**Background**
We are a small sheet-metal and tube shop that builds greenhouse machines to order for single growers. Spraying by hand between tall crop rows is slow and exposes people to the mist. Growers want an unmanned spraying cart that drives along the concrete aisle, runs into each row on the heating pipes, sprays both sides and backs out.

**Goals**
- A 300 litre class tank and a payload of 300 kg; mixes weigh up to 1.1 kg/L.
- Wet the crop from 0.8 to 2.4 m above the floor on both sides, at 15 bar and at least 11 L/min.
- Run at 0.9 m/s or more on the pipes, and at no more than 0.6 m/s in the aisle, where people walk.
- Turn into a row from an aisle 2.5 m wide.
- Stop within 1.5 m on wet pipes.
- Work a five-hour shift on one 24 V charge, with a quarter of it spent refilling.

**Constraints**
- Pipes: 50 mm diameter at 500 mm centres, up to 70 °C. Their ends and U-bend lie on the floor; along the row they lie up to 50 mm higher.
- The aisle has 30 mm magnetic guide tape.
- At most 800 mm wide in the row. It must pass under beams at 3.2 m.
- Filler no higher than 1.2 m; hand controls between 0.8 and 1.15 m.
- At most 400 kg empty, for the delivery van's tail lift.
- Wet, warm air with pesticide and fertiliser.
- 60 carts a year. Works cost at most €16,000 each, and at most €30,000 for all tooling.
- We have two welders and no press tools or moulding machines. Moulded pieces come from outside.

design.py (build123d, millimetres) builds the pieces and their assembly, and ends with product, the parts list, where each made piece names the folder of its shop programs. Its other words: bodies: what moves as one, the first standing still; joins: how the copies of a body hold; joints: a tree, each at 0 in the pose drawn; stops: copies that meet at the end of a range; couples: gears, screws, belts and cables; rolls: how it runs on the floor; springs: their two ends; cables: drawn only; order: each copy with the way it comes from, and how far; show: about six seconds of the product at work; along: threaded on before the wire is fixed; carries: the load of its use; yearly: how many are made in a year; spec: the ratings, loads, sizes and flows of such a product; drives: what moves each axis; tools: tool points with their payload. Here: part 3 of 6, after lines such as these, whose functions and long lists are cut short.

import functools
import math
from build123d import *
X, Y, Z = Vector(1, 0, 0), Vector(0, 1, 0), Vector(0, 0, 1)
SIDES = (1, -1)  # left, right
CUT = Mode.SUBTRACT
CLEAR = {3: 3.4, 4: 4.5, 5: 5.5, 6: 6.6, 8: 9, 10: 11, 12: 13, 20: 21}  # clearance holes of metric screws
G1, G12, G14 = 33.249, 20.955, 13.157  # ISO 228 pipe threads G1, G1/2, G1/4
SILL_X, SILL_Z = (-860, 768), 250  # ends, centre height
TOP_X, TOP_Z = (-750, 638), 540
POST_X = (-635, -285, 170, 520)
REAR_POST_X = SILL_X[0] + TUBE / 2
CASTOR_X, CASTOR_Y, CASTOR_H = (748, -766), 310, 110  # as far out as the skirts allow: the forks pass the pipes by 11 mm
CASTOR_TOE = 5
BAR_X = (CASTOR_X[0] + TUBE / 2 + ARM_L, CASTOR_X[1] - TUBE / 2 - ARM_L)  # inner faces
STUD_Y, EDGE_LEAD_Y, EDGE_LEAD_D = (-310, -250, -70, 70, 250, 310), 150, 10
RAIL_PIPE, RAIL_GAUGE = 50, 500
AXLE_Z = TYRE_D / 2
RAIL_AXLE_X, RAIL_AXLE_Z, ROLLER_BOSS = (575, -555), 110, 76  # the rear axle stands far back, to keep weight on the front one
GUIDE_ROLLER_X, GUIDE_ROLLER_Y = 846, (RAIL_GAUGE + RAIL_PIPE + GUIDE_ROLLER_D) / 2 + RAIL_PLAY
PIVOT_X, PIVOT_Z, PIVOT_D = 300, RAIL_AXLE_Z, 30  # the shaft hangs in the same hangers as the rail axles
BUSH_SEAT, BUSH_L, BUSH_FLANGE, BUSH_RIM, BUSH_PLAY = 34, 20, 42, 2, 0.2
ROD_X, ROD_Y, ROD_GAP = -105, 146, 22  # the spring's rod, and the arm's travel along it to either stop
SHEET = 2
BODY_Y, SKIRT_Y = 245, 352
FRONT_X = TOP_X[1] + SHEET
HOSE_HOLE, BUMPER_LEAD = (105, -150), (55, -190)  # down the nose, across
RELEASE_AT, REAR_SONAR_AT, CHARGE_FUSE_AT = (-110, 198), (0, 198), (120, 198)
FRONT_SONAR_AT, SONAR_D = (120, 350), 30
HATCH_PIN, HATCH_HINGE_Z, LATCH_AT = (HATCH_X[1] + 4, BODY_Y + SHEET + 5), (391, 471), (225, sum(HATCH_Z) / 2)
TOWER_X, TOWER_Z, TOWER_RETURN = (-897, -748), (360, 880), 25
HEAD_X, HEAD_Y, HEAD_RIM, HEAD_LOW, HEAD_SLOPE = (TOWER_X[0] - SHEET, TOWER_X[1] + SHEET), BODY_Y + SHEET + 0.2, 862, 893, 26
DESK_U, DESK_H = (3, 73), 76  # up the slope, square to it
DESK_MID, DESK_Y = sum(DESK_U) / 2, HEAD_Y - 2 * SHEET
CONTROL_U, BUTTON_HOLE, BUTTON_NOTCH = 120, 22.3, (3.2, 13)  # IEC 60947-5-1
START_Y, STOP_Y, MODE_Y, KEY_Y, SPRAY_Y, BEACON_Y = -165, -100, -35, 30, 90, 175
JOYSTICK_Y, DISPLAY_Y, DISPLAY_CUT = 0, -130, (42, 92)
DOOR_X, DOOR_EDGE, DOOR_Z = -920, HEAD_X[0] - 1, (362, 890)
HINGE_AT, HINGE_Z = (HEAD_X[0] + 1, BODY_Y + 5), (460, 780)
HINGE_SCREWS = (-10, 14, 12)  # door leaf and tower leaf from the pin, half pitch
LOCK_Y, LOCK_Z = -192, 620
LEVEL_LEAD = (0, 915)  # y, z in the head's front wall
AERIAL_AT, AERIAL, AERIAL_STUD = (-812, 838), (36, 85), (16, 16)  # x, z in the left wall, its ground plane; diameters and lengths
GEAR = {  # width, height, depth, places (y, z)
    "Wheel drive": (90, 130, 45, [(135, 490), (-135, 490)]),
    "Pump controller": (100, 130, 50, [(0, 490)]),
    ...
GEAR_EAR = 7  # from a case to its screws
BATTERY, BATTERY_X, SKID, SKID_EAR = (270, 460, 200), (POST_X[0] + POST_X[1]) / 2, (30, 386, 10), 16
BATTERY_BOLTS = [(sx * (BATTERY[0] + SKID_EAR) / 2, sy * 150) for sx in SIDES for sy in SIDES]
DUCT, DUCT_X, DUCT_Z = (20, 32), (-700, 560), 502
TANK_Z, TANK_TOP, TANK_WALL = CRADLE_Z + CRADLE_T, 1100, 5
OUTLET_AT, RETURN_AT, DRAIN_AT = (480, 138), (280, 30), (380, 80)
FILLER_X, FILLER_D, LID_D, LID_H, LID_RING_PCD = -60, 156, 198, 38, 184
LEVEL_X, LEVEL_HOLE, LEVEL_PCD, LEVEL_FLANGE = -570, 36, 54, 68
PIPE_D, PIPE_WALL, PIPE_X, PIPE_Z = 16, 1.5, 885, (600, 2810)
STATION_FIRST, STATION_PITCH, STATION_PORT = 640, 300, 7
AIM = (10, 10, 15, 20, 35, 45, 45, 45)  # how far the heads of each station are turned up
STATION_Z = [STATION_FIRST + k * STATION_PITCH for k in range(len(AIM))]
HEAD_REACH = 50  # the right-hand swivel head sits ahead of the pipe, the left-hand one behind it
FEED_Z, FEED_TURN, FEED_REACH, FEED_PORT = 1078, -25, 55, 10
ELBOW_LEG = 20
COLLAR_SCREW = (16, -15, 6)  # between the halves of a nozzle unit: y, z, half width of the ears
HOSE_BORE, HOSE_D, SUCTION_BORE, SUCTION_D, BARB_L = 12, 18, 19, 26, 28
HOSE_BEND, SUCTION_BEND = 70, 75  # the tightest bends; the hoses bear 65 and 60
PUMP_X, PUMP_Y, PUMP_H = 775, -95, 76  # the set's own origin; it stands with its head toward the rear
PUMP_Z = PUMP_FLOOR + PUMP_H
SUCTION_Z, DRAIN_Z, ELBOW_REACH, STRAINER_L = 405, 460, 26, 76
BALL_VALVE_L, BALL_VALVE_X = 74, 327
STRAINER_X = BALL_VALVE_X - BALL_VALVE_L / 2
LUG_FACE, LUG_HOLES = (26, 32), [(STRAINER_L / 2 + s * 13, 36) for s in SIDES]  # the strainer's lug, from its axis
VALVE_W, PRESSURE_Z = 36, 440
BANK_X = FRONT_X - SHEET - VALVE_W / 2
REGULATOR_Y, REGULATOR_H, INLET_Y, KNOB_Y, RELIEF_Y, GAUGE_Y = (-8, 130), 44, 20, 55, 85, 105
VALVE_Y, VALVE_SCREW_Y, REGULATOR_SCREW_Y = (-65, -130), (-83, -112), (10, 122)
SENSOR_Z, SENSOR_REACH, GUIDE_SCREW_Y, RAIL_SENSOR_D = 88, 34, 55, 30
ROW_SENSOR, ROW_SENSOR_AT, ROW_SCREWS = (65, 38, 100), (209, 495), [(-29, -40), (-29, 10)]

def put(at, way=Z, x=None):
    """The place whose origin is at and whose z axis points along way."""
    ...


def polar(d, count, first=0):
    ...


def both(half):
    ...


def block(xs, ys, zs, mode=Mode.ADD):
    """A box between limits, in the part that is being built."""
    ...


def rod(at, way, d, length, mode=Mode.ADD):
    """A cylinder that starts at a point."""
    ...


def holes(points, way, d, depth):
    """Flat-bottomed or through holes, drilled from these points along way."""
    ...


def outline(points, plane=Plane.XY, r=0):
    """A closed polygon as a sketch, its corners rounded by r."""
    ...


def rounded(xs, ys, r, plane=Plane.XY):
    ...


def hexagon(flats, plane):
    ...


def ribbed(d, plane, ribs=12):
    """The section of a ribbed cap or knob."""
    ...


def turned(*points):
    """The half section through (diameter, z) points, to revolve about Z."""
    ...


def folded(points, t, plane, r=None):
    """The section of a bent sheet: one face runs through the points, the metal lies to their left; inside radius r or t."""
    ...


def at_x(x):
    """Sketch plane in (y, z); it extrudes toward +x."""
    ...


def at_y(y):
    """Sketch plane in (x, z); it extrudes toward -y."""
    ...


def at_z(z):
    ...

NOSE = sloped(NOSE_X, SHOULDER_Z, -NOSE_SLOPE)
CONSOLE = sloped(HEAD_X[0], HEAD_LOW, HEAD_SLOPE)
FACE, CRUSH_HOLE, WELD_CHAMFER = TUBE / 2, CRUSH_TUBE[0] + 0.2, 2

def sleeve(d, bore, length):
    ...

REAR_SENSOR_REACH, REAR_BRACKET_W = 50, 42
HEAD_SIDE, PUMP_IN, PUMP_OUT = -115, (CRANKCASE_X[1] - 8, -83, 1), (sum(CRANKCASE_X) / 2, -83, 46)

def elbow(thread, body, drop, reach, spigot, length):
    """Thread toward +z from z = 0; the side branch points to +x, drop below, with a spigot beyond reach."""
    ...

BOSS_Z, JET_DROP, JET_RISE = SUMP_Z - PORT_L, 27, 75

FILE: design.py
def make_stirring_jet():
    """Its lance goes in through the boss from below, and blows along the tank."""
    with BuildPart() as jet:
        add(elbow(G1, 38, JET_DROP, ELBOW_REACH, HOSE_BORE, BARB_L))
        rod((0, 0, 14), Z, 20, JET_RISE)
        holes([(0, 0, 0)], Z, 12, JET_RISE + 9)
        holes([(0, 0, JET_RISE + 4)], -X, 6, 12)
    return jet.part


def make_strainer():
    with BuildPart() as strainer:
        rod((0, 0, 0), -X, G1, 16)
        extrude(hexagon(46, at_x(0)), 12, dir=X)  # the union's nut: the strainer isn't turned to fit it
        rod((0, 0, 0), X, 44, STRAINER_L)
        rod((STRAINER_L / 2, 0, 26), -Z, 50, 56)
        extrude(ribbed(58, Plane(origin=(STRAINER_L / 2, 0, -28))), 46, dir=-Z)  # the bowl
        block((16, STRAINER_L - 16), (0, LUG_FACE[1]), (0, 14))
        block((16, STRAINER_L - 16), LUG_FACE, (0, 46))
        holes([(x, LUG_FACE[0], z) for x, z in LUG_HOLES], Y, 8, 6)
        holes([(-16, 0, 0)], X, 24, STRAINER_L + 16)
        holes([(STRAINER_L / 2, 0, 18)], -Z, 38, 86)
        holes([(STRAINER_L, 0, 0)], -X, G1, 17)
    return strainer.part


REGULATOR_PORTS = [  # thread, mouth, way in, depth
    (G12, (0, REGULATOR_Y[0], 0), Y, 13.5), (G12, (-VALVE_W / 2, INLET_Y, 0), X, 13.5), (G12, (-VALVE_W / 2, KNOB_Y, 0), X, 13.5),
    (G12, (0, RELIEF_Y, REGULATOR_H / 2), -Z, 13.5), (G14, (VALVE_W / 2, GAUGE_Y, 0), -X, 11), (16, (VALVE_W / 2, KNOB_Y, 0), -X, 16),
    *[(5, (VALVE_W / 2, y, 0), -X, 9) for y in REGULATOR_SCREW_Y]]


def make_regulator():
    with BuildPart() as valve:  # the poppets, their springs and their ways to the bypass aren't drawn
        block(both(VALVE_W / 2), REGULATOR_Y, both(REGULATOR_H / 2))
        holes([(0, REGULATOR_Y[0], 0)], Y, 12, INLET_Y - REGULATOR_Y[0] + 6)
        for d, at, way, deep in REGULATOR_PORTS:
            holes([at], way, d, deep)
    return valve.part


def make_regulator_knob():
    with BuildPart() as knob:
        rod((0, 0, -14), Z, 16, 28)
        extrude(ribbed(44, at_z(12)), 22, dir=Z)
    return knob.part


def make_relief_valve():
    with BuildPart() as valve:
        rod((0, 0, 0), -Z, G12, 13)
        extrude(hexagon(26, Plane.XY), 10, dir=Z)
        rod((0, 0, 10), Z, 22, 28)
    return valve.part


def make_gauge():
    with BuildPart() as gauge:
        rod((0, 0, 0), -Z, G14, 10)
        extrude(hexagon(14, Plane.XY), 12, dir=Z)
        rod((0, 0, 12), Z, 50, 24)
        holes([(0, 0, 36)], -Z, 45, 2)
    return gauge.part


METER_L = REGULATOR_Y[0] - VALVE_Y[0]


def make_flow_meter():
    with BuildPart() as meter:
        rod((0, 13, 0), -Y, G12, METER_L + 26)
        rod((0, 0, 0), -Y, 32, METER_L)
        block(both(14), (-METER_L + 14, -14), (0, 30))
        holes([(0, 13, 0)], -Y, 12, METER_L + 26)
    return meter.part


def make_spray_valve():
    half, (y0, y1) = VALVE_W / 2, VALVE_Y
    with BuildPart() as valve:
        block(both(half), VALVE_Y, both(half))
        rod((0, (y0 + y1) / 2, half), Z, 16, 52)
        extrude(rounded((-20, 16), ((y0 + y1) / 2 - 16, (y0 + y1) / 2 + 16), 5, at_z(half + 6)), 40, dir=Z)  # coil and plug
        holes([(0, y0, 0)], -Y, 12, y0 - y1)
        holes([(0, y0, 0), (0, y1 + 14, 0)], -Y, G12, 14)
        holes([(half, y, 0) for y in VALVE_SCREW_Y], -X, 5, 9)
    return valve.part


def hose(d, bore, points, radii):
    """A hose along straights and bends; both ends run straight over their barbs."""
    with BuildPart() as part:
        with BuildLine() as path:
            FilletPolyline(*points, radius=radii)
        with BuildSketch(Plane(origin=points[0], z_dir=Vector(points[1]) - points[0])):
            Circle(d / 2)
            Circle(bore / 2, mode=CUT)
        sweep(path=path.line)
    return part.part


PUMP = Pos(PUMP_X, PUMP_Y, PUMP_Z) * Rot(0, 0, 180)
INLET, OUTLET = ((PUMP * Pos(port)).position for port in (PUMP_IN, PUMP_OUT))
BANK_BACK = BANK_X - VALVE_W / 2
OUTLET_ENDS = (Vector(*OUTLET_AT, BOSS_Z - 8), Vector(BALL_VALVE_X + BALL_VALVE_L / 2 + 8, OUTLET_AT[1], SUCTION_Z))
SUCTION_ENDS = (Vector(STRAINER_X - STRAINER_L - 8, OUTLET_AT[1], SUCTION_Z), INLET - X * 8)
PRESSURE_ENDS = (OUTLET + (X + Z) * ELBOW_LEG, Vector(BANK_BACK - 8, INLET_Y, PRESSURE_Z))
RETURN_ENDS = (Vector(RETURN_AT[0] + ELBOW_REACH, RETURN_AT[1], BOSS_Z - JET_DROP), Vector(BANK_BACK - 8, KNOB_Y, PRESSURE_Z))
FEED_WAY = X.rotate(Axis.Z, FEED_TURN)
FEED_ENDS = (Vector(BANK_X, VALVE_Y[1] - ELBOW_LEG, PRESSURE_Z - ELBOW_LEG), Vector(PIPE_X, 0, FEED_Z - ELBOW_LEG) + FEED_WAY * (FEED_REACH + ELBOW_LEG))


def make_outlet_hose():
    """A quarter bend from the sump to the suction valve: the tank shifts, sags and grows without loading its boss."""
    start, end = OUTLET_ENDS
    return hose(SUCTION_D, SUCTION_BORE, [start, (start.X, start.Y, end.Z), end], HOSE_BEND)


def make_suction_hose():
    """A loop between two tails that point the same way; it keeps the pump's shaking from the strainer."""
    start, end = SUCTION_ENDS
    apex = end.X - BARB_L - 2 - SUCTION_BEND
    return hose(SUCTION_D, SUCTION_BORE, [start, (apex, start.Y, start.Z), (apex, end.Y, end.Z), end], SUCTION_BEND)


def offset_hose(start, end):
    """A long, shallow S between two tails that face each other."""
    return hose(HOSE_D, HOSE_BORE, [start, start + X * 60, end - X * 60, end], 2 * HOSE_BEND)


def make_pressure_hose():
    return offset_hose(*PRESSURE_ENDS)


def make_return_hose():
    return offset_hose(*RETURN_ENDS)


def make_feed_hose():
    start, end = FEED_ENDS
    under, over = (NOSE.from_local_coords((*HOSE_HOLE, w)) for w in (-55, 40))
    inside = [start, (start.X, under.Y, under.Z), under]
    outside = [over, (845, -135, 400), (872, -85, 500), (1000, -50, 610), (1002, -50, 810), end - Z * 90, end]
    return hose(HOSE_D, HOSE_BORE, inside + outside, [HOSE_BEND, HOSE_BEND, HOSE_BEND, 150, 100, 130, 400, 200])


def hose_clip(d):
    with BuildPart() as clip:
        add(sleeve(d + 1.6, d, 9))
        block((d / 2 + 0.4, d / 2 + 6), both(5), (0, 9))
    return clip.part


# ======== Nozzles and tank fittings

NOZZLE_BORE, NOZZLE_ARM, NOZZLE_SPIGOT, DRIP_STOP_X, TIP_SEAT = 6, 36, (11, 8), 21, 21


def make_nozzle_body():
    """Half of a unit; two are screwed together round the pipe. A spigot finds its port, and the arm has a drip stop and a socket for a swivel head."""
    y, z, half = COLLAR_SCREW
    with BuildPart() as body:
        rod((0, 0, z - 6), Z, 28, 18 - z)
        rod((0, 0, 0), X, 18, NOZZLE_ARM)
        rod((DRIP_STOP_X, 0, 0), Z, 13, 16)
        extrude(ribbed(21, Plane(origin=(DRIP_STOP_X, 0, 15))), 19, dir=Z)
        holes([(NOZZLE_ARM, 0, 0)], -X, *NOZZLE_SPIGOT)
        block((0, half), both(y + 6), (z - 6, z + 6))  # the collar's ears
        block((-PIPE_D, 0.75), both(y + 6), (z - 6, 12), CUT)
        holes([(0, y, z)], X, 4, 20)
        holes([(0, -y, z)], X, CLEAR[4], half)
        holes([(half, -y, z)], X, 7.5, 10)
        holes([(0, 0, z - 6)], Z, PIPE_D, 18 - z)
        rod((PIPE_D / 2 - PIPE_WALL, 0, 0), X, STATION_PORT - 0.2, 3)
        holes([(0, 0, 0)], X, NOZZLE_BORE - 0.5, NOZZLE_ARM)
    return body.part


def make_nozzle_head():
    """It swivels about z and sprays along +x."""
    neck, (spigot, deep) = HEAD_REACH - NOZZLE_ARM, NOZZLE_SPIGOT
    with BuildPart() as head:
        rod((0, 0, 0), -Z, 14, neck - 0.1)
        rod((0, 0, 0), -Z, spigot - 0.04, neck + deep)
        rod((-14, 0, 0), X, 17, 28)
        extrude(ribbed(23, at_x(12), 16), TIP_SEAT - 6, dir=X)
        rod((-14, 0, 0), -X, 20, 10)
        holes([(0, 0, 0)], -Z, NOZZLE_BORE - 0.5, neck + deep)
        holes([(-5, 0, 0)], X, NOZZLE_BORE, TIP_SEAT + 5)
        holes([(TIP_SEAT, 0, 0)], X, 14, 4)  # the cap holds the tip in
        holes([(TIP_SEAT + 4, 0, 0)], X, 12, 2)
    return head.part


def make_nozzle_tip():
    with BuildPart() as tip:
        revolve(turned((2, 0), (14, 0), (14, 4), (10, 4), (2, 2)), Axis.Z)
    return tip.part


def make_feed_saddle():
    with BuildPart() as saddle:  # its two halves, their screws and its seal are drawn as one
        rod((0, 0, -18), Z, 32, 36)
        rod((0, 0, 0), X, 28, FEED_REACH)
        holes([(0, 0, -18)], Z, PIPE_D, 36)
        holes([(0, 0, 0)], X, FEED_PORT, FEED_REACH)
        holes([(FEED_REACH, 0, 0)], -X, G12, 14)
    return saddle.part


def make_pipe_cap():
    """A compression end cap; the pipe's end lies on z = 0 and the pipe toward -z."""
    with BuildPart() as cap:
        extrude(hexagon(24, at_z(-16)), 22, dir=Z)
        holes([(0, 0)], -Z, PIPE_D, 16)
    return cap.part


LID_THREAD, LID_RING_T, LID_FLUTES = 168, 7, 48


def make_lid_ring():
    with BuildPart() as ring:
        revolve(turned((FILLER_D - 6, 0), (LID_D + 6, 0), (LID_D + 6, LID_RING_T), (LID_THREAD, LID_RING_T), (LID_THREAD, 28), (FILLER_D - 6, 28)), Axis.Z)
        holes(polar(LID_RING_PCD, 6), Z, CLEAR[5], LID_RING_T)
    return ring.part


def make_lid():
    with BuildPart() as lid:
        low = LID_RING_T + 4
        revolve(turned((LID_THREAD, low), (LID_D, low), (LID_D - 2, LID_H), (0, LID_H), (0, 31), (LID_THREAD, 31)), Axis.Z)
        fillet(lid.edges().filter_by(GeomType.CIRCLE).sort_by(Axis.Z)[-1], 5)
        holes([(x, y, low + 4) for x, y in polar(LID_D + 3, LID_FLUTES)], Z, 8, LID_H)  # flutes for the hand
        holes([(0, 0, 30)], Z, 8, LID_H)  # the breather lets in 20 L/min; its splash trap isn't drawn
    return lid.part


def make_filler_basket():
    with BuildPart() as basket:
        revolve(turned((LID_THREAD - 2, 28), (LID_THREAD - 2, 31), (143, 31), (122, -147), (0, -147), (0, -150), (127, -150), (FILLER_D - 6.4, 18), (FILLER_D - 6.4, 28)), Axis.Z)
        holes(polar(70, 8), -Z, 12, 160)
    return basket.part


def make_level_sensor():
    with BuildPart() as sensor:
        rod((0, 0, 0), Z, LEVEL_FLANGE, 4)
        rod((0, 0, 4), Z, 26, 12)
        rod((0, 0, 0), -Z, 14, TANK_TOP - TANK_Z - 30)
        rod((0, 0, -110), -Z, 32, 36)  # float
        holes(polar(LEVEL_PCD, 4, 45), Z, CLEAR[5], 4)
    return sensor.part


# ======== Bought electrics

def make_battery():
    (long, wide, high), (skid, run, rise) = BATTERY, SKID
    with BuildPart() as pack:
        extrude(rounded(both(long / 2), both(wide / 2), 8, at_z(rise)), high, dir=Z)
        for s in SIDES:
            block((s * (long / 2 + SKID_EAR), s * (long / 2 + SKID_EAR - skid)), both(run / 2), (0, rise))
            rod((-long / 2, s * 60, 160), -X, 24, 12)  # shrouded terminals
        holes(BATTERY_BOLTS, Z, CLEAR[6], rise)
    return pack.part


def cased(name):
    """A unit on the gear plate: a case on a base with two ears, and its plug-in terminals on the face."""
    w, h, d, _ = GEAR[name]
    with BuildPart() as unit:
        block(both(w / 2), both(h / 2 + 2 * GEAR_EAR), (0, 2))
        extrude(rounded(both(w / 2), both(h / 2), 3), d - 10, dir=Z)
        for s in SIDES:
            block(both(w / 2 - 4), (s * (h / 2 - 16), s * (h / 2 - 4)), (0, d))
        holes([(0, s * (h / 2 + GEAR_EAR)) for s in SIDES], Z, CLEAR[4], 2)
    return unit.part


def flanged(front):
    """A round unit let into the rear panel, with a flange outside."""
    with BuildPart() as unit:
        extrude(rounded(both(41), both(30), 10), 4, dir=Z)
        rod((0, 0, 0), -Z, 47, 44)
        rod((0, 0, 4), Z, 50, 12)
        block(both(front[0] / 2), both(front[1] / 2), (16, 28))
        holes([(s * 33, 0) for s in SIDES], Z, CLEAR[4], 4)
    return unit.part


def fuse_holder():
    with BuildPart() as holder:
        block(both(58), both(16), (0, 4))
        extrude(rounded(both(42), both(16), 5), 32, dir=Z)
        holes([(s * 50, 0) for s in SIDES], Z, CLEAR[4], 4)
    return holder.part


def make_duct():
    """Open toward -y; its back lies on y = 0."""
    deep, high = DUCT
    with BuildPart() as duct:  # its fingers and snap-on lid aren't drawn
        block(both((DUCT_X[1] - DUCT_X[0]) / 2), (-deep, 0), both(high / 2))
        block(both(DUCT_X[1] - DUCT_X[0]), (-deep, -1.5), both(high / 2 - 1.5), CUT)
        holes([(s * (x - sum(DUCT_X) / 2), 0, 0) for x in POST_X for s in SIDES], -Y, CLEAR[6], 2)
    return duct.part


def contact_strip(sizes, low, r):
    """A pressure-sensitive bumper on a rail with M6 studs; its back lies on x = 0."""
    deep, long, high = sizes
    with BuildPart() as strip:
        block((0, deep), both(long / 2), (low, low + high))
        fillet(strip.edges().filter_by(Axis.Y).group_by(Axis.X)[-1], r)
        for y in STUD_Y:
            rod((0, y, 0), -X, 6, 20)
    return strip.part


def make_guide_sensor():
    with BuildPart() as sensor:
        block(both(14), both(82), (-30, 0))
        holes([(0, s * GUIDE_SCREW_Y, 0) for s in SIDES], -Z, 5, 10)
    return sensor.part


def barrel_sensor(d, out, back):
    """A threaded barrel that looks toward -z, with its plug behind."""
    with BuildPart() as sensor:
        rod((0, 0, -out), Z, d, out + back)
        rod((0, 0, back), Z, 12, 10)
    return sensor.part


RAIL_BARREL, SONAR_BARREL, RELEASE_L = (RAIL_SENSOR_D, 23, 32), (SONAR_D, 14, 40), 56
RELEASE_SWITCH, RELEASE_SWITCH_Z = (30, 50, 20), -34


def make_release_body():
    with BuildPart() as body:
        revolve(turned((0, -RELEASE_L), (22, -RELEASE_L), (22, 0), (30, 0), (30, 6), (10.1, 6), (10.1, -40), (0, -40)), Axis.Z)
    return body.part


def make_release_handle():
    """Pulled and locked, it lifts both brakes, and the cart can be pushed without power."""
    with BuildPart() as handle:
        rod((0, 0, -39.9), Z, 10, 74)
        extrude(rounded(both(36), (28, 42), 6, at_y(7)), 14, dir=-Y)
    return handle.part


def make_release_switch():
    """It is clamped on the barrel; the handle's rod forces both contacts open in its first 2 mm, before the cables lift the brakes."""
    wide, long, high = RELEASE_SWITCH
    with BuildPart() as switch:
        extrude(rounded(both(wide / 2), (wide / 2 - long, wide / 2), 3, at_z(RELEASE_SWITCH_Z - high / 2)), high, dir=Z)
        holes([(0, 0)], -Z, 22, RELEASE_L)
    return switch.part

def make_aerial():
    """A stub under a radome, on a sealed bulkhead stud with its socket inside."""
    d, long = AERIAL
    with BuildPart() as aerial:
        revolve(turned((0, 0), (d, 0), (d, 12), (d - 8, long), (0, long)), Axis.Z)
        fillet(aerial.edges().filter_by(GeomType.CIRCLE).sort_by(Axis.Z)[-1], 8)
        rod((0, 0, 0), -Z, *AERIAL_STUD)
    return aerial.part


def row_sensor(side):
    """It stands on the front panel and looks sideways at the row."""
    deep, wide, high = ROW_SENSOR
    with BuildPart() as sensor:
        extrude(rounded(both(wide / 2), both(high / 2), 4, at_x(0)), deep, dir=X)
        block((0, 3), (0, -side * 37), (-48, 18))
        holes([(42, side * wide / 2, z) for z in (-14, 14)], -side * Y, 18, 1.5)  # lenses
        holes([(0, side * y, z) for y, z in ROW_SCREWS], X, CLEAR[4], 3)
    return sensor.part


BEACON_NECK = [(60, 40), (60, 44), (63, 44), (63, 47), (0, 47)]  # the lens locks under this bead


def make_beacon_base():
    with BuildPart() as base:
        revolve(turned((0, -22), (22, -22), (22, 0), (70, 0), (70, 40), *BEACON_NECK), Axis.Z)
    return base.part


def make_beacon_lens():
    with BuildPart() as lens:
        revolve(turned(*BEACON_NECK[::-1], (68, 40), (68, 95), (0, 95)), Axis.Z)
        fillet(lens.edges().filter_by(GeomType.CIRCLE).sort_by(Axis.Z)[-1], 8)
    return lens.part


def make_joystick():
    with BuildPart() as stick:
        rod((0, 0, 0), -Z, 22, 38)
        revolve(turned((0, 0), (40, 0), (40, 5), (30, 8), (12, 22), (9, 30), (20, 36), (20, 46), (12, 50), (0, 50)), Axis.Z)
    return stick.part


def make_display():
    w, h = DISPLAY_CUT
    with BuildPart() as display:
        extrude(rounded(both(w / 2 + 4), both(h / 2 + 4), 3), 4, dir=Z)
        block(both(w / 2 - 0.2), both(h / 2 - 0.2), (-30, 0))
        for s in SIDES:  # snap-in catches
            extrude(outline([(s * (w / 2 - 1), -SHEET), (s * (w / 2 + 0.5), -SHEET), (s * (w / 2 - 1), -12)], at_y(8)), 16, dir=-Y)
        block(both(w / 2 - 2), both(h / 2 - 2), (3.5, 4), CUT)
    return display.part


def hinge_leaf(door, foot=0):
    """Built about the pin, which runs along z; the leaves lie on y = -5, or a foot lower."""
    x, pitch = HINGE_SCREWS[not door], HINGE_SCREWS[2]
    with BuildPart() as leaf:
        block((math.copysign(5.5, x), x + math.copysign(6, x)), (-5 - foot, -3), both(20))
        for z0, z1 in ([(-7.9, 7.9)] if door else [(-20, -8), (8, 20)]):
            rod((0, 0, z0), Z, 9.8, z1 - z0)
            block((0, math.copysign(6, x)), (-5, -3), (z0, z1))
        rod((0, 0, -20), Z, 5.1 if door else 5, 40, CUT if door else Mode.ADD)
        holes([(x, -3, s * pitch) for s in SIDES], -Y, CLEAR[4], 2 + foot)
    return leaf.part


LOCK_GRIP, LATCH_GRIP = TOWER_X[0] + SHEET - DOOR_X, 10


def lock_barrel(grip):
    with BuildPart() as barrel:
        rod((0, 0, 0), -Z, 19, grip - 0.2)
        block(both(10), both(8), (-grip, 0), Mode.INTERSECT)
        rod((0, 0, 0), Z, 23, 2.5)
        holes([(0, 0, 2.5)], -Z, 13.1, grip + 3)
    return barrel.part


def make_latch_wing():
    with BuildPart() as wing:
        rod((0, 0, 3), -Z, 13, LATCH_GRIP + 3)
        block(both(4), both(4), (-LATCH_GRIP - 3, 0))
        extrude(rounded(both(18), (2.7, 20), 4, at_y(2.5)), 5, dir=-Y)
    return wing.part


def make_latch_cam():
    """Cranked, to lie behind the panel."""
    with BuildPart() as cam:
        extrude(folded([(32, -2 * SHEET), (21, -2 * SHEET), (14, -LATCH_GRIP), (-9, -LATCH_GRIP)], 2, at_y(8)), 16, dir=-Y)
        block(both(4), both(4), (-LATCH_GRIP - 3, 0), CUT)
    return cam.part


def make_lock_plug():
    with BuildPart() as plug:
        rod((0, 0, 2.5), -Z, 13, LOCK_GRIP + 2.5)
        block(both(4), both(4), (-LOCK_GRIP - 3, 0))
        block(both(1), both(4), (-8, 3), CUT)
    return plug.part


def make_lock_cam():
    with BuildPart() as cam:
        extrude(rounded((-9, 22), both(8), 5, at_z(-LOCK_GRIP)), 2, dir=-Z)
        ramps = [(y, -LOCK_GRIP - back) for y, back in ((11, 4), (3, 0), (-3, 0), (-11, 4))]  # they ride up behind the tower's return
        extrude(folded(ramps, 2, at_x(20)), 16, dir=X)
        block(both(4), both(4), (-LOCK_GRIP - 3, 0), CUT)
    return cam.part


def ring_nut(flats, bore, high):
    with BuildPart() as nut:
        extrude(hexagon(flats, Plane.XY), high, dir=Z)
        holes([(0, 0)], Z, bore, high)
    return nut.part


# ======== Catalogue parts

EYE_BOLT_D = 20  # thread, major diameter
EYE_BOLT_PITCH = 2.5  # thread pitch
EYE_BOLT_L = 30  # thread length below the collar
EYE_BOLT_COLLAR = 40  # collar diameter
EYE_BOLT_E = 14  # collar height
EYE_BOLT_OUTER = 72  # ring, outer diameter
EYE_BOLT_INNER = 40  # ring, inner diameter
EYE_BOLT_H = 71  # from the seat to the ring's top


def make_eye_bolt_bolt():
    wire = (EYE_BOLT_OUTER - EYE_BOLT_INNER) / 2
    middle = EYE_BOLT_H - EYE_BOLT_OUTER / 2
    with BuildPart() as bolt:
        Cylinder(EYE_BOLT_D / 2, EYE_BOLT_L, align=(Align.CENTER, Align.CENTER, Align.MAX))
        chamfer(bolt.faces().sort_by(Axis.Z)[0].edges(), EYE_BOLT_PITCH * 0.6)
        # the collar rises as a cone into the ring
        Cylinder(EYE_BOLT_COLLAR / 2, 0.45 * EYE_BOLT_E, align=(Align.CENTER, Align.CENTER, Align.MIN))
        with Locations((0, 0, 0.45 * EYE_BOLT_E)):
            Cone(0.49 * EYE_BOLT_COLLAR, 0.28 * wire, 0.55 * EYE_BOLT_E, align=(Align.CENTER, Align.CENTER, Align.MIN))
        with Locations(Location((0, 0, middle), (90, 0, 0))):
            Torus(EYE_BOLT_OUTER / 2 - wire / 2, wire / 2)
    return bolt.part


def make_pivot_bush():
    """Its flange stands on z = 0."""
    end = BUSH_RIM - BUSH_L
    with BuildPart() as bush:
        revolve(turned((PIVOT_D, end), (BUSH_SEAT - 1.2, end), (BUSH_SEAT, end + 1.2), (BUSH_SEAT, 0), (BUSH_FLANGE, 0), (BUSH_FLANGE, BUSH_RIM),
                       (PIVOT_D + 1, BUSH_RIM), (PIVOT_D, BUSH_RIM - 0.5)), Axis.Z)
    return bush.part


INTERNAL_CIRCLIP_T = 2  # ring thickness
INTERNAL_CIRCLIP_LUG = 7.3  # height of the lugs, across the ring
INTERNAL_CIRCLIP_B = 5.5  # ring's width opposite the gap
INTERNAL_CIRCLIP_HOLE = 2.5  # plier holes
INTERNAL_CIRCLIP_GROOVE = 65  # groove diameter
INTERNAL_CIRCLIP_GAP = 8.1  # gap between the lugs, fitted


def make_internal_circlip_ring():
    outer = INTERNAL_CIRCLIP_GROOVE / 2  # it presses on the groove's floor
    # a plier hole from the middle of the ring, and of the gap
    reach, across = outer - INTERNAL_CIRCLIP_LUG + INTERNAL_CIRCLIP_HOLE, INTERNAL_CIRCLIP_GAP / 2 + INTERNAL_CIRCLIP_HOLE
    turn = math.asin(across / reach)
    with BuildPart() as ring:
        with BuildSketch() as flat:
            Circle(outer + INTERNAL_CIRCLIP_B)
            with Locations((0, -0.2 * INTERNAL_CIRCLIP_B)):
                Circle(outer - 0.8 * INTERNAL_CIRCLIP_B, mode=Mode.SUBTRACT)  # off centre: the ring thins towards its lugs
            with Locations(Location((0, 0, 0), (0, 0, math.degrees(turn)))):
                with Locations((-INTERNAL_CIRCLIP_GAP / 4, -outer)):
                    Rectangle(2 * INTERNAL_CIRCLIP_HOLE + INTERNAL_CIRCLIP_GAP / 2, 2 * INTERNAL_CIRCLIP_LUG)
            mirror(about=Plane.YZ)
            Circle(outer, mode=Mode.INTERSECT)
            Rectangle(INTERNAL_CIRCLIP_GAP, 2 * outer, align=(Align.CENTER, Align.MAX), mode=Mode.SUBTRACT)
            fillet(flat.vertices(), 0.2 * INTERNAL_CIRCLIP_B)
            with Locations(*[(side * across, -reach * math.cos(turn)) for side in (-1, 1)]):
                Circle(INTERNAL_CIRCLIP_HOLE / 2, mode=Mode.SUBTRACT)  # for the pliers
        extrude(amount=INTERNAL_CIRCLIP_T)
    return ring.part


BALL_VALVE_D = 33.249  # thread, major diameter
BALL_VALVE_BORE = 25  # bore
BALL_VALVE_DEEP = 16  # depth of the female thread
BALL_VALVE_AF = 40  # hexagon, across flats
BALL_VALVE_BALL = 35.0  # ball diameter
BALL_VALVE_STEM = 10  # stem diameter
BALL_VALVE_H = 47  # from the pipe's axis to the handle's top
BALL_VALVE_REACH = 32  # from the stem's axis to a wing's end


def make_ball_valve_body():
    with BuildPart() as body:
        with Locations(Rotation(0, 90, 0)):
            Cylinder(BALL_VALVE_BALL / 2 + 2.5, BALL_VALVE_L - 2 * BALL_VALVE_DEEP - 1)
        chamfer(body.edges().filter_by(GeomType.CIRCLE), 1.5)
        for side in (-1, 1):
            with BuildSketch(Plane.YZ.offset(side * BALL_VALVE_L / 2)):
                RegularPolygon(BALL_VALVE_AF / 2, 6, major_radius=False)
            extrude(amount=-side * (BALL_VALVE_DEEP + 1))
        Cylinder(BALL_VALVE_STEM / 2 + 3.5, 0.66 * BALL_VALVE_H, align=(Align.CENTER, Align.CENTER, Align.MIN))  # the stem's neck
        with Locations(Rotation(0, 90, 0)):
            Cylinder(BALL_VALVE_BORE / 2, BALL_VALVE_L, mode=Mode.SUBTRACT)
        with Locations(*[Location((side * (BALL_VALVE_L - BALL_VALVE_DEEP) / 2, 0, 0), (0, 90, 0)) for side in (-1, 1)]):
            Cylinder(BALL_VALVE_D / 2, BALL_VALVE_DEEP, mode=Mode.SUBTRACT)
        Sphere(BALL_VALVE_BALL / 2 + 0.15, mode=Mode.SUBTRACT)
        Cylinder(BALL_VALVE_STEM / 2 + 0.1, BALL_VALVE_H, align=(Align.CENTER, Align.CENTER, Align.MIN), mode=Mode.SUBTRACT)
    return body.part


def make_ball_valve_handle():
    """The ball, its stem and a butterfly handle, whose wings lie along the bore."""
    low = 0.66 * BALL_VALVE_H + 0.3
    with BuildPart() as handle:
        Sphere(BALL_VALVE_BALL / 2)
        rod((0, 0, 0), Z, BALL_VALVE_STEM, low)
        holes([(-BALL_VALVE_L / 2, 0, 0)], X, BALL_VALVE_BORE, BALL_VALVE_L)
        rod((0, 0, low), Z, 2 * BALL_VALVE_STEM, 10)
        extrude(rounded(both(BALL_VALVE_REACH), (low + 1, BALL_VALVE_H), 5, at_y(3)), 6, dir=-Y)
    return handle.part


TUBE_PLUG_HEAD = 4  # thickness of the end that shows
TUBE_PLUG_DEEP = 13  # depth in the tube
TUBE_PLUG_SKIN = 1.6  # wall thickness of the plug's sleeve


def tube_plug(a, b, wall, r):
    """A ribbed plug for a tube of a x b; the tube's end lies on z = 0."""
    inset = lambda by, z: rounded(both(a / 2 - by), both(b / 2 - by), max(r - by, 0.5), at_z(z))
    with BuildPart() as plug:  # its ribs are 1 mm larger than the bore, and are drawn bent back to it
        extrude(inset(0, 0), TUBE_PLUG_HEAD, dir=Z)
        fillet(plug.faces().sort_by(Axis.Z)[-1].edges(), 0.4 * TUBE_PLUG_HEAD)
        extrude(inset(wall + 1.2, 0), TUBE_PLUG_DEEP, dir=-Z)
        for k in range(4):
            extrude(inset(wall, -TUBE_PLUG_DEEP * (k + 1) / 4.6), 0.9, dir=Z)
        extrude(inset(wall + 1.2 + TUBE_PLUG_SKIN, 0), TUBE_PLUG_DEEP, dir=-Z, mode=CUT)
    return plug.part


EMERGENCY_STOP_D = 22  # threaded body in the hole
EMERGENCY_STOP_COLLAR = 29.5  # collar diameter
EMERGENCY_STOP_COLLAR_H = 11  # collar height
EMERGENCY_STOP_HEAD = 40  # mushroom head diameter
EMERGENCY_STOP_HEAD_H = 19  # head height
EMERGENCY_STOP_RISE = 39  # head's top above the panel, without a key
EMERGENCY_STOP_TRAVEL = 5  # travel to the latch
EMERGENCY_STOP_KEY_D = 0  # lock barrel in the head, 0 for twist release
EMERGENCY_STOP_PANEL = 2  # panel thickness that it is drawn for
EMERGENCY_STOP_MAX_PANEL = 5  # thickest panel
EMERGENCY_STOP_NUT = 29  # fixing ring diameter
EMERGENCY_STOP_NUT_H = 6  # fixing ring height
EMERGENCY_STOP_DEEP = 47  # depth behind the panel's front, without solder tabs
EMERGENCY_STOP_BLOCK_W = 10  # width of one contact block
EMERGENCY_STOP_BLOCK_L = 38  # length of the contact blocks
EMERGENCY_STOP_BLOCKS = 2  # contact blocks side by side
EMERGENCY_STOP_SCREW = 5.5  # head of a terminal screw, turned from behind (0: solder tabs)
EMERGENCY_STOP_TERM_W = 0  # solder tab's width (0: screw terminals)
EMERGENCY_STOP_TERM_T = 0  # solder tab's thickness
EMERGENCY_STOP_TERM_L = 0  # solder tab's length


def make_emergency_stop_body():
    with BuildPart() as body:
        Cylinder(EMERGENCY_STOP_COLLAR / 2, EMERGENCY_STOP_COLLAR_H, align=(Align.CENTER, Align.CENTER, Align.MIN))
        fillet(body.edges().group_by(Axis.Z)[-1], 1.2)
        Cylinder(EMERGENCY_STOP_D / 2, EMERGENCY_STOP_MAX_PANEL + EMERGENCY_STOP_NUT_H + 2, rotation=(180, 0, 0), align=(Align.CENTER, Align.CENTER, Align.MIN))
        with Locations((0, 0, EMERGENCY_STOP_COLLAR_H)):
            Cylinder(0.41 * EMERGENCY_STOP_D + 0.15, 2 * EMERGENCY_STOP_TRAVEL + 2, mode=Mode.SUBTRACT)  # the head's stem slides here
    return body.part


def make_emergency_stop_head():
    with BuildPart() as head:
        with Locations((0, 0, EMERGENCY_STOP_RISE - EMERGENCY_STOP_HEAD_H / 2)):
            Cylinder(EMERGENCY_STOP_HEAD / 2, EMERGENCY_STOP_HEAD_H)
        fillet(head.edges().group_by(Axis.Z)[-1], 0.5 * EMERGENCY_STOP_HEAD_H)
        fillet(head.edges().group_by(Axis.Z)[0], 1.5)
        with Locations((0, 0, EMERGENCY_STOP_COLLAR_H - 0.8)):
            Cylinder(0.41 * EMERGENCY_STOP_D, EMERGENCY_STOP_RISE - EMERGENCY_STOP_COLLAR_H - 2, align=(Align.CENTER, Align.CENTER, Align.MIN))
        if EMERGENCY_STOP_KEY_D:
            with Locations((0, 0, EMERGENCY_STOP_RISE - 1)):
                Cylinder(EMERGENCY_STOP_KEY_D / 2, 5, align=(Align.CENTER, Align.CENTER, Align.MIN))
            with Locations((0, 0, EMERGENCY_STOP_RISE + 4)):
                Box(2, 0.55 * EMERGENCY_STOP_KEY_D, 6, mode=Mode.SUBTRACT)  # keyway
        else:
            with BuildSketch(Plane.XY.offset(EMERGENCY_STOP_RISE)):  # arrows that show the way to turn
                for a in (0, 120, 240):
                    SlotArc(CenterArc((0, 0), 0.19 * EMERGENCY_STOP_HEAD, a, 60), 0.035 * EMERGENCY_STOP_HEAD)
                    with Locations(Location((0.19 * EMERGENCY_STOP_HEAD * math.cos(math.radians(a)), 0.19 * EMERGENCY_STOP_HEAD * math.sin(math.radians(a)), 0), (0, 0, a + 30))):
                        RegularPolygon(0.07 * EMERGENCY_STOP_HEAD, 3)
            extrude(amount=-0.7, mode=Mode.SUBTRACT)
    return head.part


def make_emergency_stop_nut():
    with BuildPart() as nut:
        with Locations((0, 0, -EMERGENCY_STOP_PANEL - EMERGENCY_STOP_NUT_H / 2)):
            Cylinder(EMERGENCY_STOP_NUT / 2, EMERGENCY_STOP_NUT_H)
            with PolarLocations(EMERGENCY_STOP_NUT / 2, 12):
                Cylinder(0.05 * EMERGENCY_STOP_NUT, EMERGENCY_STOP_NUT_H, mode=Mode.SUBTRACT)
            Cylinder(EMERGENCY_STOP_D / 2, EMERGENCY_STOP_NUT_H, mode=Mode.SUBTRACT)
    return nut.part


def make_emergency_stop_contacts():
    top = -EMERGENCY_STOP_MAX_PANEL - EMERGENCY_STOP_NUT_H - 2
    with BuildPart() as contacts:
        with Locations((0, 0, top - 3)):
            Box(EMERGENCY_STOP_COLLAR, EMERGENCY_STOP_COLLAR, 6)  # coupling on the body's end
        fillet(contacts.edges().filter_by(Axis.Z), 2)
        with Locations((0, 0, (top - 6 - EMERGENCY_STOP_DEEP) / 2)):
            with GridLocations(EMERGENCY_STOP_BLOCK_W, 0, EMERGENCY_STOP_BLOCKS, 1):
                Box(EMERGENCY_STOP_BLOCK_W - 0.3, EMERGENCY_STOP_BLOCK_L, EMERGENCY_STOP_DEEP + top - 6)
        if EMERGENCY_STOP_SCREW:
            with GridLocations(EMERGENCY_STOP_BLOCK_W, EMERGENCY_STOP_BLOCK_L, EMERGENCY_STOP_BLOCKS, 2):
                with Locations((0, 0, 8 - EMERGENCY_STOP_DEEP)):
                    Box(4.5, 12, 4.5, mode=Mode.SUBTRACT)  # the wire goes in at the block's end
            with GridLocations(EMERGENCY_STOP_BLOCK_W, EMERGENCY_STOP_BLOCK_L - 10, EMERGENCY_STOP_BLOCKS, 2):
                with Locations((0, 0, -EMERGENCY_STOP_DEEP)):
                    Cylinder(EMERGENCY_STOP_SCREW / 2 + 0.5, 6, mode=Mode.SUBTRACT)
                with Locations((0, 0, 2.2 - EMERGENCY_STOP_DEEP)):
                    Cylinder(EMERGENCY_STOP_SCREW / 2, 2.4)  # terminal screw, sunk
                with Locations((0, 0, 1 - EMERGENCY_STOP_DEEP)):
                    Box(EMERGENCY_STOP_SCREW, 1, 1.6, mode=Mode.SUBTRACT)
        else:
            with Locations((0, 0, -EMERGENCY_STOP_DEEP - EMERGENCY_STOP_TERM_L / 2)):
                with GridLocations(EMERGENCY_STOP_BLOCK_W, EMERGENCY_STOP_BLOCK_L - 1.6 * EMERGENCY_STOP_TERM_W, EMERGENCY_STOP_BLOCKS, 2):
                    Box(EMERGENCY_STOP_TERM_W, EMERGENCY_STOP_TERM_T, EMERGENCY_STOP_TERM_L)
    return contacts.part


INDUSTRIAL_PUSH_BUTTON_BEZEL = 29.5  # bezel diameter
INDUSTRIAL_PUSH_BUTTON_BEZEL_H = 11  # bezel height
INDUSTRIAL_PUSH_BUTTON_THREAD = 22  # barrel thread, major diameter
INDUSTRIAL_PUSH_BUTTON_BUTTON = 22.5  # button diameter
INDUSTRIAL_PUSH_BUTTON_RAISE = 6  # button's top above the bezel
INDUSTRIAL_PUSH_BUTTON_TRAVEL = 4  # button travel
INDUSTRIAL_PUSH_BUTTON_PANEL = 2  # panel thickness for which the nut is drawn
INDUSTRIAL_PUSH_BUTTON_BLOCKS = [-10, 10]  # x of each contact block's middle
INDUSTRIAL_PUSH_BUTTON_BLOCK_L = 40  # contact block length, along y
INDUSTRIAL_PUSH_BUTTON_DEPTH = 52  # depth behind the panel's front


def make_industrial_push_button_barrel():
    with BuildPart() as barrel:
        with Locations((0, 0, INDUSTRIAL_PUSH_BUTTON_BEZEL_H / 2)):
            Cylinder(INDUSTRIAL_PUSH_BUTTON_BEZEL / 2, INDUSTRIAL_PUSH_BUTTON_BEZEL_H)
        chamfer(barrel.edges().sort_by(Axis.Z)[-1], 2.2)
        with Locations((0, 0, -9)):
            Cylinder(INDUSTRIAL_PUSH_BUTTON_THREAD / 2, 18)
        with Locations((0, 0, 1)):
            Cylinder(INDUSTRIAL_PUSH_BUTTON_BUTTON / 2 + 0.15, 20, align=(Align.CENTER, Align.CENTER, Align.MIN), mode=Mode.SUBTRACT)
        with Locations((0, INDUSTRIAL_PUSH_BUTTON_THREAD / 2, -0.8)):
            Box(3, 2.4, 1.6)  # key for the notch in the panel
    return barrel.part


def make_industrial_push_button_button():
    with BuildPart() as button:
        with Locations((0, 0, 1.2 + INDUSTRIAL_PUSH_BUTTON_TRAVEL)):
            Cylinder(INDUSTRIAL_PUSH_BUTTON_BUTTON / 2, INDUSTRIAL_PUSH_BUTTON_BEZEL_H + INDUSTRIAL_PUSH_BUTTON_RAISE - 1.2 - INDUSTRIAL_PUSH_BUTTON_TRAVEL,
                     align=(Align.CENTER, Align.CENTER, Align.MIN))
        fillet(button.edges().sort_by(Axis.Z)[-1], 0.8)
    return button.part


def make_industrial_push_button_nut():
    with BuildPart() as nut:
        with BuildSketch(Plane.XY.offset(-INDUSTRIAL_PUSH_BUTTON_PANEL)):
            Circle(14)
            with PolarLocations(14, 12):
                Circle(1, mode=Mode.SUBTRACT)  # grips for the ring spanner
            Circle(INDUSTRIAL_PUSH_BUTTON_THREAD / 2 + 0.05, mode=Mode.SUBTRACT)
        extrude(amount=-5)
    return nut.part


def make_industrial_push_button_blocks():
    with BuildPart() as blocks:
        with BuildSketch(Plane.XY.offset(-14)):
            RectangleRounded(30, INDUSTRIAL_PUSH_BUTTON_BLOCK_L, 2)  # collar that clips on the barrel
        extrude(amount=-10)
        with Locations((0, 0, -14)):
            Cylinder(INDUSTRIAL_PUSH_BUTTON_THREAD / 2 + 0.05, 8, mode=Mode.SUBTRACT)
        with Locations(*[(x, 0, -12 - INDUSTRIAL_PUSH_BUTTON_DEPTH / 2) for x in INDUSTRIAL_PUSH_BUTTON_BLOCKS]):
            Box(9.6, INDUSTRIAL_PUSH_BUTTON_BLOCK_L - 2, INDUSTRIAL_PUSH_BUTTON_DEPTH - 24)
        with Locations(*[(x, s * (INDUSTRIAL_PUSH_BUTTON_BLOCK_L / 2 - 6), -INDUSTRIAL_PUSH_BUTTON_DEPTH) for x in INDUSTRIAL_PUSH_BUTTON_BLOCKS for s in (-1, 1)]):
            Cylinder(3.3, 8, mode=Mode.SUBTRACT)  # terminal screws
        with Locations(*[(x, s * (INDUSTRIAL_PUSH_BUTTON_BLOCK_L / 2 - 6), -INDUSTRIAL_PUSH_BUTTON_DEPTH + 3) for x in INDUSTRIAL_PUSH_BUTTON_BLOCKS for s in (-1, 1)]):
            Cylinder(2.8, 2.4)
            Box(6, 0.8, 1.2, align=(Align.CENTER, Align.CENTER, Align.MAX), mode=Mode.SUBTRACT)
    return blocks.part


SELECTOR_SWITCH_REACH = 14  # handle's length from the axis to its pointer end
SELECTOR_SWITCH_BEZEL = 30  # bezel diameter
SELECTOR_SWITCH_RIM = 9  # bezel height above the panel
SELECTOR_SWITCH_FACE = 23  # diameter of the turning part in the bezel
SELECTOR_SWITCH_TALL = 25  # highest point above the panel
SELECTOR_SWITCH_DRAWN = 0  # pointer as drawn, left of upright
SELECTOR_SWITCH_PANEL = 2  # panel thickness that the nut is drawn for
SELECTOR_SWITCH_BLOCKS = 2  # contact blocks: one in the middle, or two left and right of it
SELECTOR_SWITCH_DEPTH = 45  # depth behind the panel's front, without wires


def make_selector_switch_head():
    with BuildPart() as head:
        with Locations((0, 0, SELECTOR_SWITCH_RIM / 2)):
            Cylinder(SELECTOR_SWITCH_BEZEL / 2, SELECTOR_SWITCH_RIM)
        chamfer(head.edges().group_by(Axis.Z)[-1], 1.5)
        with Locations((0, 0, -8)):
            Cylinder(11, 16)  # M22 barrel through the panel
        with Locations((0, 11.5, -0.4 * SELECTOR_SWITCH_PANEL)):
            Box(3, 2.4, 0.8 * SELECTOR_SWITCH_PANEL)  # lug that sits in the hole's notch
        with Locations((0, 0, SELECTOR_SWITCH_RIM / 2 + 1)):
            Cylinder(SELECTOR_SWITCH_FACE / 2 + 0.15, SELECTOR_SWITCH_RIM - 2, mode=Mode.SUBTRACT)  # pocket for the turning part
        with Locations((0, 0, -9)):
            Cylinder(8, 14, mode=Mode.SUBTRACT)
        with Locations((0, -10, -16)):
            Box(4.2, 6, 6.2, mode=Mode.SUBTRACT)  # notch for the carrier's key
    return head.part


def make_selector_switch_nut():
    with BuildPart() as nut:
        with Locations((0, 0, -SELECTOR_SWITCH_PANEL - 2.5)):
            Cylinder(14.3, 5)
            Cylinder(11, 5, mode=Mode.SUBTRACT)
            with PolarLocations(14.6, 12):
                Cylinder(1.2, 5, mode=Mode.SUBTRACT)  # grips for the ring spanner
    return nut.part


def make_selector_switch_handle():
    with BuildPart() as handle:
        with Locations((0, 0, SELECTOR_SWITCH_RIM / 2 + 1.25)):
            Cylinder(SELECTOR_SWITCH_FACE / 2, SELECTOR_SWITCH_RIM - 1.5)
        with BuildSketch(Plane.XY.offset(SELECTOR_SWITCH_RIM + 0.3)):
            with Locations((0, (SELECTOR_SWITCH_REACH - 13) / 2)):
                RectangleRounded(8, SELECTOR_SWITCH_REACH + 13, 3.5)
        extrude(amount=SELECTOR_SWITCH_TALL - SELECTOR_SWITCH_RIM - 0.3, taper=3)
        fillet(handle.edges().group_by(Axis.Z)[-1], 0.8)
        with Locations((0, SELECTOR_SWITCH_REACH / 2 + 1, SELECTOR_SWITCH_TALL)):
            Box(1.6, SELECTOR_SWITCH_REACH - 5, 1, mode=Mode.SUBTRACT)  # white pointer line
    return handle.part.rotate(Axis.Z, SELECTOR_SWITCH_DRAWN)


def make_selector_switch_contacts():
    deep = SELECTOR_SWITCH_DEPTH - 20
    with BuildPart() as block:
        with Locations((0, 0, -16)):
            Box(30, 34, 8)  # carrier, clamped on the barrel
        with Locations((0, 0, -14)):
            Cylinder(11.05, 4, mode=Mode.SUBTRACT)
        with Locations((0, -10, -16)):
            Box(4, 4, 6)  # its key
        with Locations((0, 0, -20 - deep / 2)):
            with GridLocations(20, 1, SELECTOR_SWITCH_BLOCKS, 1):  # three places, 10 apart; of two blocks the middle stays free
                Box(9.8, 40, deep)
        with Locations((0, 0, -SELECTOR_SWITCH_DEPTH)):
            with GridLocations(20, 30, SELECTOR_SWITCH_BLOCKS, 2):
                Cylinder(3.3, 8, mode=Mode.SUBTRACT)
        with Locations((0, 0, -SELECTOR_SWITCH_DEPTH + 3)):
            with GridLocations(20, 30, SELECTOR_SWITCH_BLOCKS, 2):
                Cylinder(2.9, 2)  # terminal screws
                with Locations((0, 0, -1)):
                    Box(5, 0.8, 1.2, mode=Mode.SUBTRACT)
        with Locations((0, 0, -SELECTOR_SWITCH_DEPTH + 8)):
            with GridLocations(20, 40, SELECTOR_SWITCH_BLOCKS, 2):
                Box(5, 8, 4, mode=Mode.SUBTRACT)  # wire entries
    return block.part


KEY_SELECTOR_SWITCH_BEZEL = 30  # bezel diameter
KEY_SELECTOR_SWITCH_RIM = 9  # bezel height above the panel
KEY_SELECTOR_SWITCH_FACE = 19  # diameter of the turning part in the bezel
KEY_SELECTOR_SWITCH_TALL = 42  # highest point above the panel
KEY_SELECTOR_SWITCH_DRAWN = 45  # pointer as drawn, left of upright
KEY_SELECTOR_SWITCH_PANEL = 2  # panel thickness that the nut is drawn for
KEY_SELECTOR_SWITCH_BLOCKS = 2  # contact blocks, side by side
KEY_SELECTOR_SWITCH_DEPTH = 45  # depth behind the panel's front, without wires


def make_key_selector_switch_head():
    with BuildPart() as head:
        with Locations((0, 0, KEY_SELECTOR_SWITCH_RIM / 2)):
            Cylinder(KEY_SELECTOR_SWITCH_BEZEL / 2, KEY_SELECTOR_SWITCH_RIM)
        chamfer(head.edges().group_by(Axis.Z)[-1], 1.5)
        with Locations((0, 0, -8)):
            Cylinder(11, 16)  # M22 barrel through the panel
        with Locations((0, 11.5, -0.4 * KEY_SELECTOR_SWITCH_PANEL)):
            Box(3, 2.4, 0.8 * KEY_SELECTOR_SWITCH_PANEL)  # lug that sits in the hole's notch
        with Locations((0, 0, KEY_SELECTOR_SWITCH_RIM / 2 + 1)):
            Cylinder(KEY_SELECTOR_SWITCH_FACE / 2 + 0.15, KEY_SELECTOR_SWITCH_RIM - 2, mode=Mode.SUBTRACT)  # pocket for the turning part
        with Locations((0, 0, -9)):
            Cylinder(8, 14, mode=Mode.SUBTRACT)
        with Locations((0, -10, -16)):
            Box(4.2, 6, 6.2, mode=Mode.SUBTRACT)  # notch for the carrier's key
    return head.part


def make_key_selector_switch_nut():
    with BuildPart() as nut:
        with Locations((0, 0, -KEY_SELECTOR_SWITCH_PANEL - 2.5)):
            Cylinder(14.3, 5)
            Cylinder(11, 5, mode=Mode.SUBTRACT)
            with PolarLocations(14.6, 12):
                Cylinder(1.2, 5, mode=Mode.SUBTRACT)  # grips for the ring spanner
    return nut.part


def make_key_selector_switch_lock():
    with BuildPart() as lock:
        with Locations((0, 0, KEY_SELECTOR_SWITCH_RIM / 2 + 1.75)):
            Cylinder(KEY_SELECTOR_SWITCH_FACE / 2, KEY_SELECTOR_SWITCH_RIM - 0.5)
        chamfer(lock.edges().group_by(Axis.Z)[-1], 0.6)
        with Locations((0, 0, (KEY_SELECTOR_SWITCH_RIM + KEY_SELECTOR_SWITCH_TALL) / 2 - 6)):
            Box(2, 8, KEY_SELECTOR_SWITCH_TALL - KEY_SELECTOR_SWITCH_RIM - 12)  # the key's blade
        with BuildSketch(Plane.YZ):
            with Locations((0, KEY_SELECTOR_SWITCH_TALL - 10)):
                RectangleRounded(24, 20, 7)
            with Locations((0, KEY_SELECTOR_SWITCH_TALL - 5)):
                Circle(2.5, mode=Mode.SUBTRACT)  # for a key ring
        extrude(amount=1, both=True)
    return lock.part.rotate(Axis.Z, KEY_SELECTOR_SWITCH_DRAWN)


def make_key_selector_switch_contacts():
    deep = KEY_SELECTOR_SWITCH_DEPTH - 20
    with BuildPart() as block:
        with Locations((0, 0, -16)):
            Box(30, 34, 8)  # carrier, clamped on the barrel
        with Locations((0, 0, -14)):
            Cylinder(11.05, 4, mode=Mode.SUBTRACT)
        with Locations((0, -10, -16)):
            Box(4, 4, 6)  # its key
        with Locations((0, 0, -20 - deep / 2)):
            with GridLocations(20, 1, KEY_SELECTOR_SWITCH_BLOCKS, 1):
                Box(9.8, 40, deep)
        with Locations((0, 0, -KEY_SELECTOR_SWITCH_DEPTH)):
            with GridLocations(20, 30, KEY_SELECTOR_SWITCH_BLOCKS, 2):
                Cylinder(3.3, 8, mode=Mode.SUBTRACT)
        with Locations((0, 0, -KEY_SELECTOR_SWITCH_DEPTH + 3)):
            with GridLocations(20, 30, KEY_SELECTOR_SWITCH_BLOCKS, 2):
                Cylinder(2.9, 2)  # terminal screws
                with Locations((0, 0, -1)):
                    Box(5, 0.8, 1.2, mode=Mode.SUBTRACT)
        with Locations((0, 0, -KEY_SELECTOR_SWITCH_DEPTH + 8)):
            with GridLocations(20, 40, KEY_SELECTOR_SWITCH_BLOCKS, 2):
                Box(5, 8, 4, mode=Mode.SUBTRACT)  # wire entries
    return block.part


# ======== Where every copy sits

HERE = [Location()]
TURNS = [Location(), Rot(0, 0, 180)]  # the right gearmotor and spindle are the left ones turned round
DRIVES = [turn * Pos(0, 0, AXLE_Z) for turn in TURNS]
SPINDLES = [drive * put((0, 0, 0), Y, X) for drive in DRIVES]
RODS = [Pos(ROD_X, s * ROD_Y, 0) * turn for s, turn in zip(SIDES, TURNS)]
PIVOTS = [put((PIVOT_X, 0, PIVOT_Z), s * Y, -s * X) for s in SIDES]
ROLLERS = [put((x, 0, RAIL_AXLE_Z), s * Y, -s * X) for x in RAIL_AXLE_X for s in SIDES]
CASTORS = [Pos(x, s * CASTOR_Y, CASTOR_H) for x in CASTOR_X for s in SIDES]
CASTOR_PLATES = [castor * Rot(0, 0, -s * CASTOR_TOE) for castor, s in zip(CASTORS, 2 * SIDES)]
BARS = [Pos(x, 0, 0) * turn for x, turn in zip(BAR_X, TURNS)]
BANK = Pos(BANK_X, 0, PRESSURE_Z)
SUMP_PORTS = [Pos(*at, 0) for at in (OUTLET_AT, DRAIN_AT, RETURN_AT)]
SUCTION_VALVE = put((BALL_VALVE_X, OUTLET_AT[1], SUCTION_Z), Y, X)
DRAIN_COCK = put((DRAIN_AT[0], DRAIN_AT[1] + ELBOW_REACH + BALL_VALVE_L / 2, DRAIN_Z), X, Y)
FEED = Pos(PIPE_X, 0, FEED_Z) * Rot(0, 0, FEED_TURN)
HEADS = [put((PIPE_X - s * HEAD_REACH, 0, z), -s * X, (s * Y).rotate(Axis.X, s * aim)) for z, aim in zip(STATION_Z, AIM) for s in SIDES]
LOCK = put((DOOR_X, LOCK_Y, LOCK_Z), -X, -Y)
HINGES = [Pos(*HINGE_AT, z) for z in HINGE_Z]
HATCH_HINGES = [Pos(*HATCH_PIN, z) for z in HATCH_HINGE_Z]
LATCH = put((LATCH_AT[0], BODY_Y + SHEET, LATCH_AT[1]), Y, -X)
RAIL_BRACKETS = [BARS[0] * Pos(0, s * sum(STUD_Y[4:]) / 2, 0) for s in SIDES]
RAIL_SENSORS = [BARS[0] * Pos(-SENSOR_REACH, s * RAIL_GAUGE / 2, SENSOR_Z) for s in SIDES]
REAR_BRACKETS = [Pos(CASTOR_X[1] - FACE, s * RAIL_GAUGE / 2, 0) for s in SIDES]
REAR_SENSORS = [bracket * Pos(-REAR_SENSOR_REACH, 0, SENSOR_Z) for bracket in REAR_BRACKETS]
GUIDE_ROLLERS = [Pos(GUIDE_ROLLER_X, s * GUIDE_ROLLER_Y, 0) * turn for s, turn in zip(SIDES, TURNS)]
AERIAL_FOOT = put((AERIAL_AT[0], BODY_Y, AERIAL_AT[1]), Y)
REAR_WALL = SILL_X[0] - SHEET
SONARS = [put((FRONT_X, *FRONT_SONAR_AT), -X), put((REAR_WALL, *REAR_SONAR_AT), X)]
CROSS_X = (REAR_POST_X, POST_X[0], POST_X[1], CASTOR_X[0])
UPPER_CROSS_X = (TOP_X[0] + FACE, POST_X[1] + 60, POST_X[2], TOP_X[1] - FACE)
CONTROLS = {name: CONSOLE.location * Pos(CONTROL_U, y, 0) for name, y in
            dict(start=START_Y, stop=STOP_Y, mode=MODE_Y, key=KEY_Y, spray=SPRAY_Y, beacon=BEACON_Y).items()}
GLANDS = [NOSE.location * Pos(*BUMPER_LEAD, 0), put((HEAD_X[1] - SHEET, *LEVEL_LEAD), -X)]
DESK_TOP = CONSOLE.location * Pos(DESK_MID, 0, DESK_H)
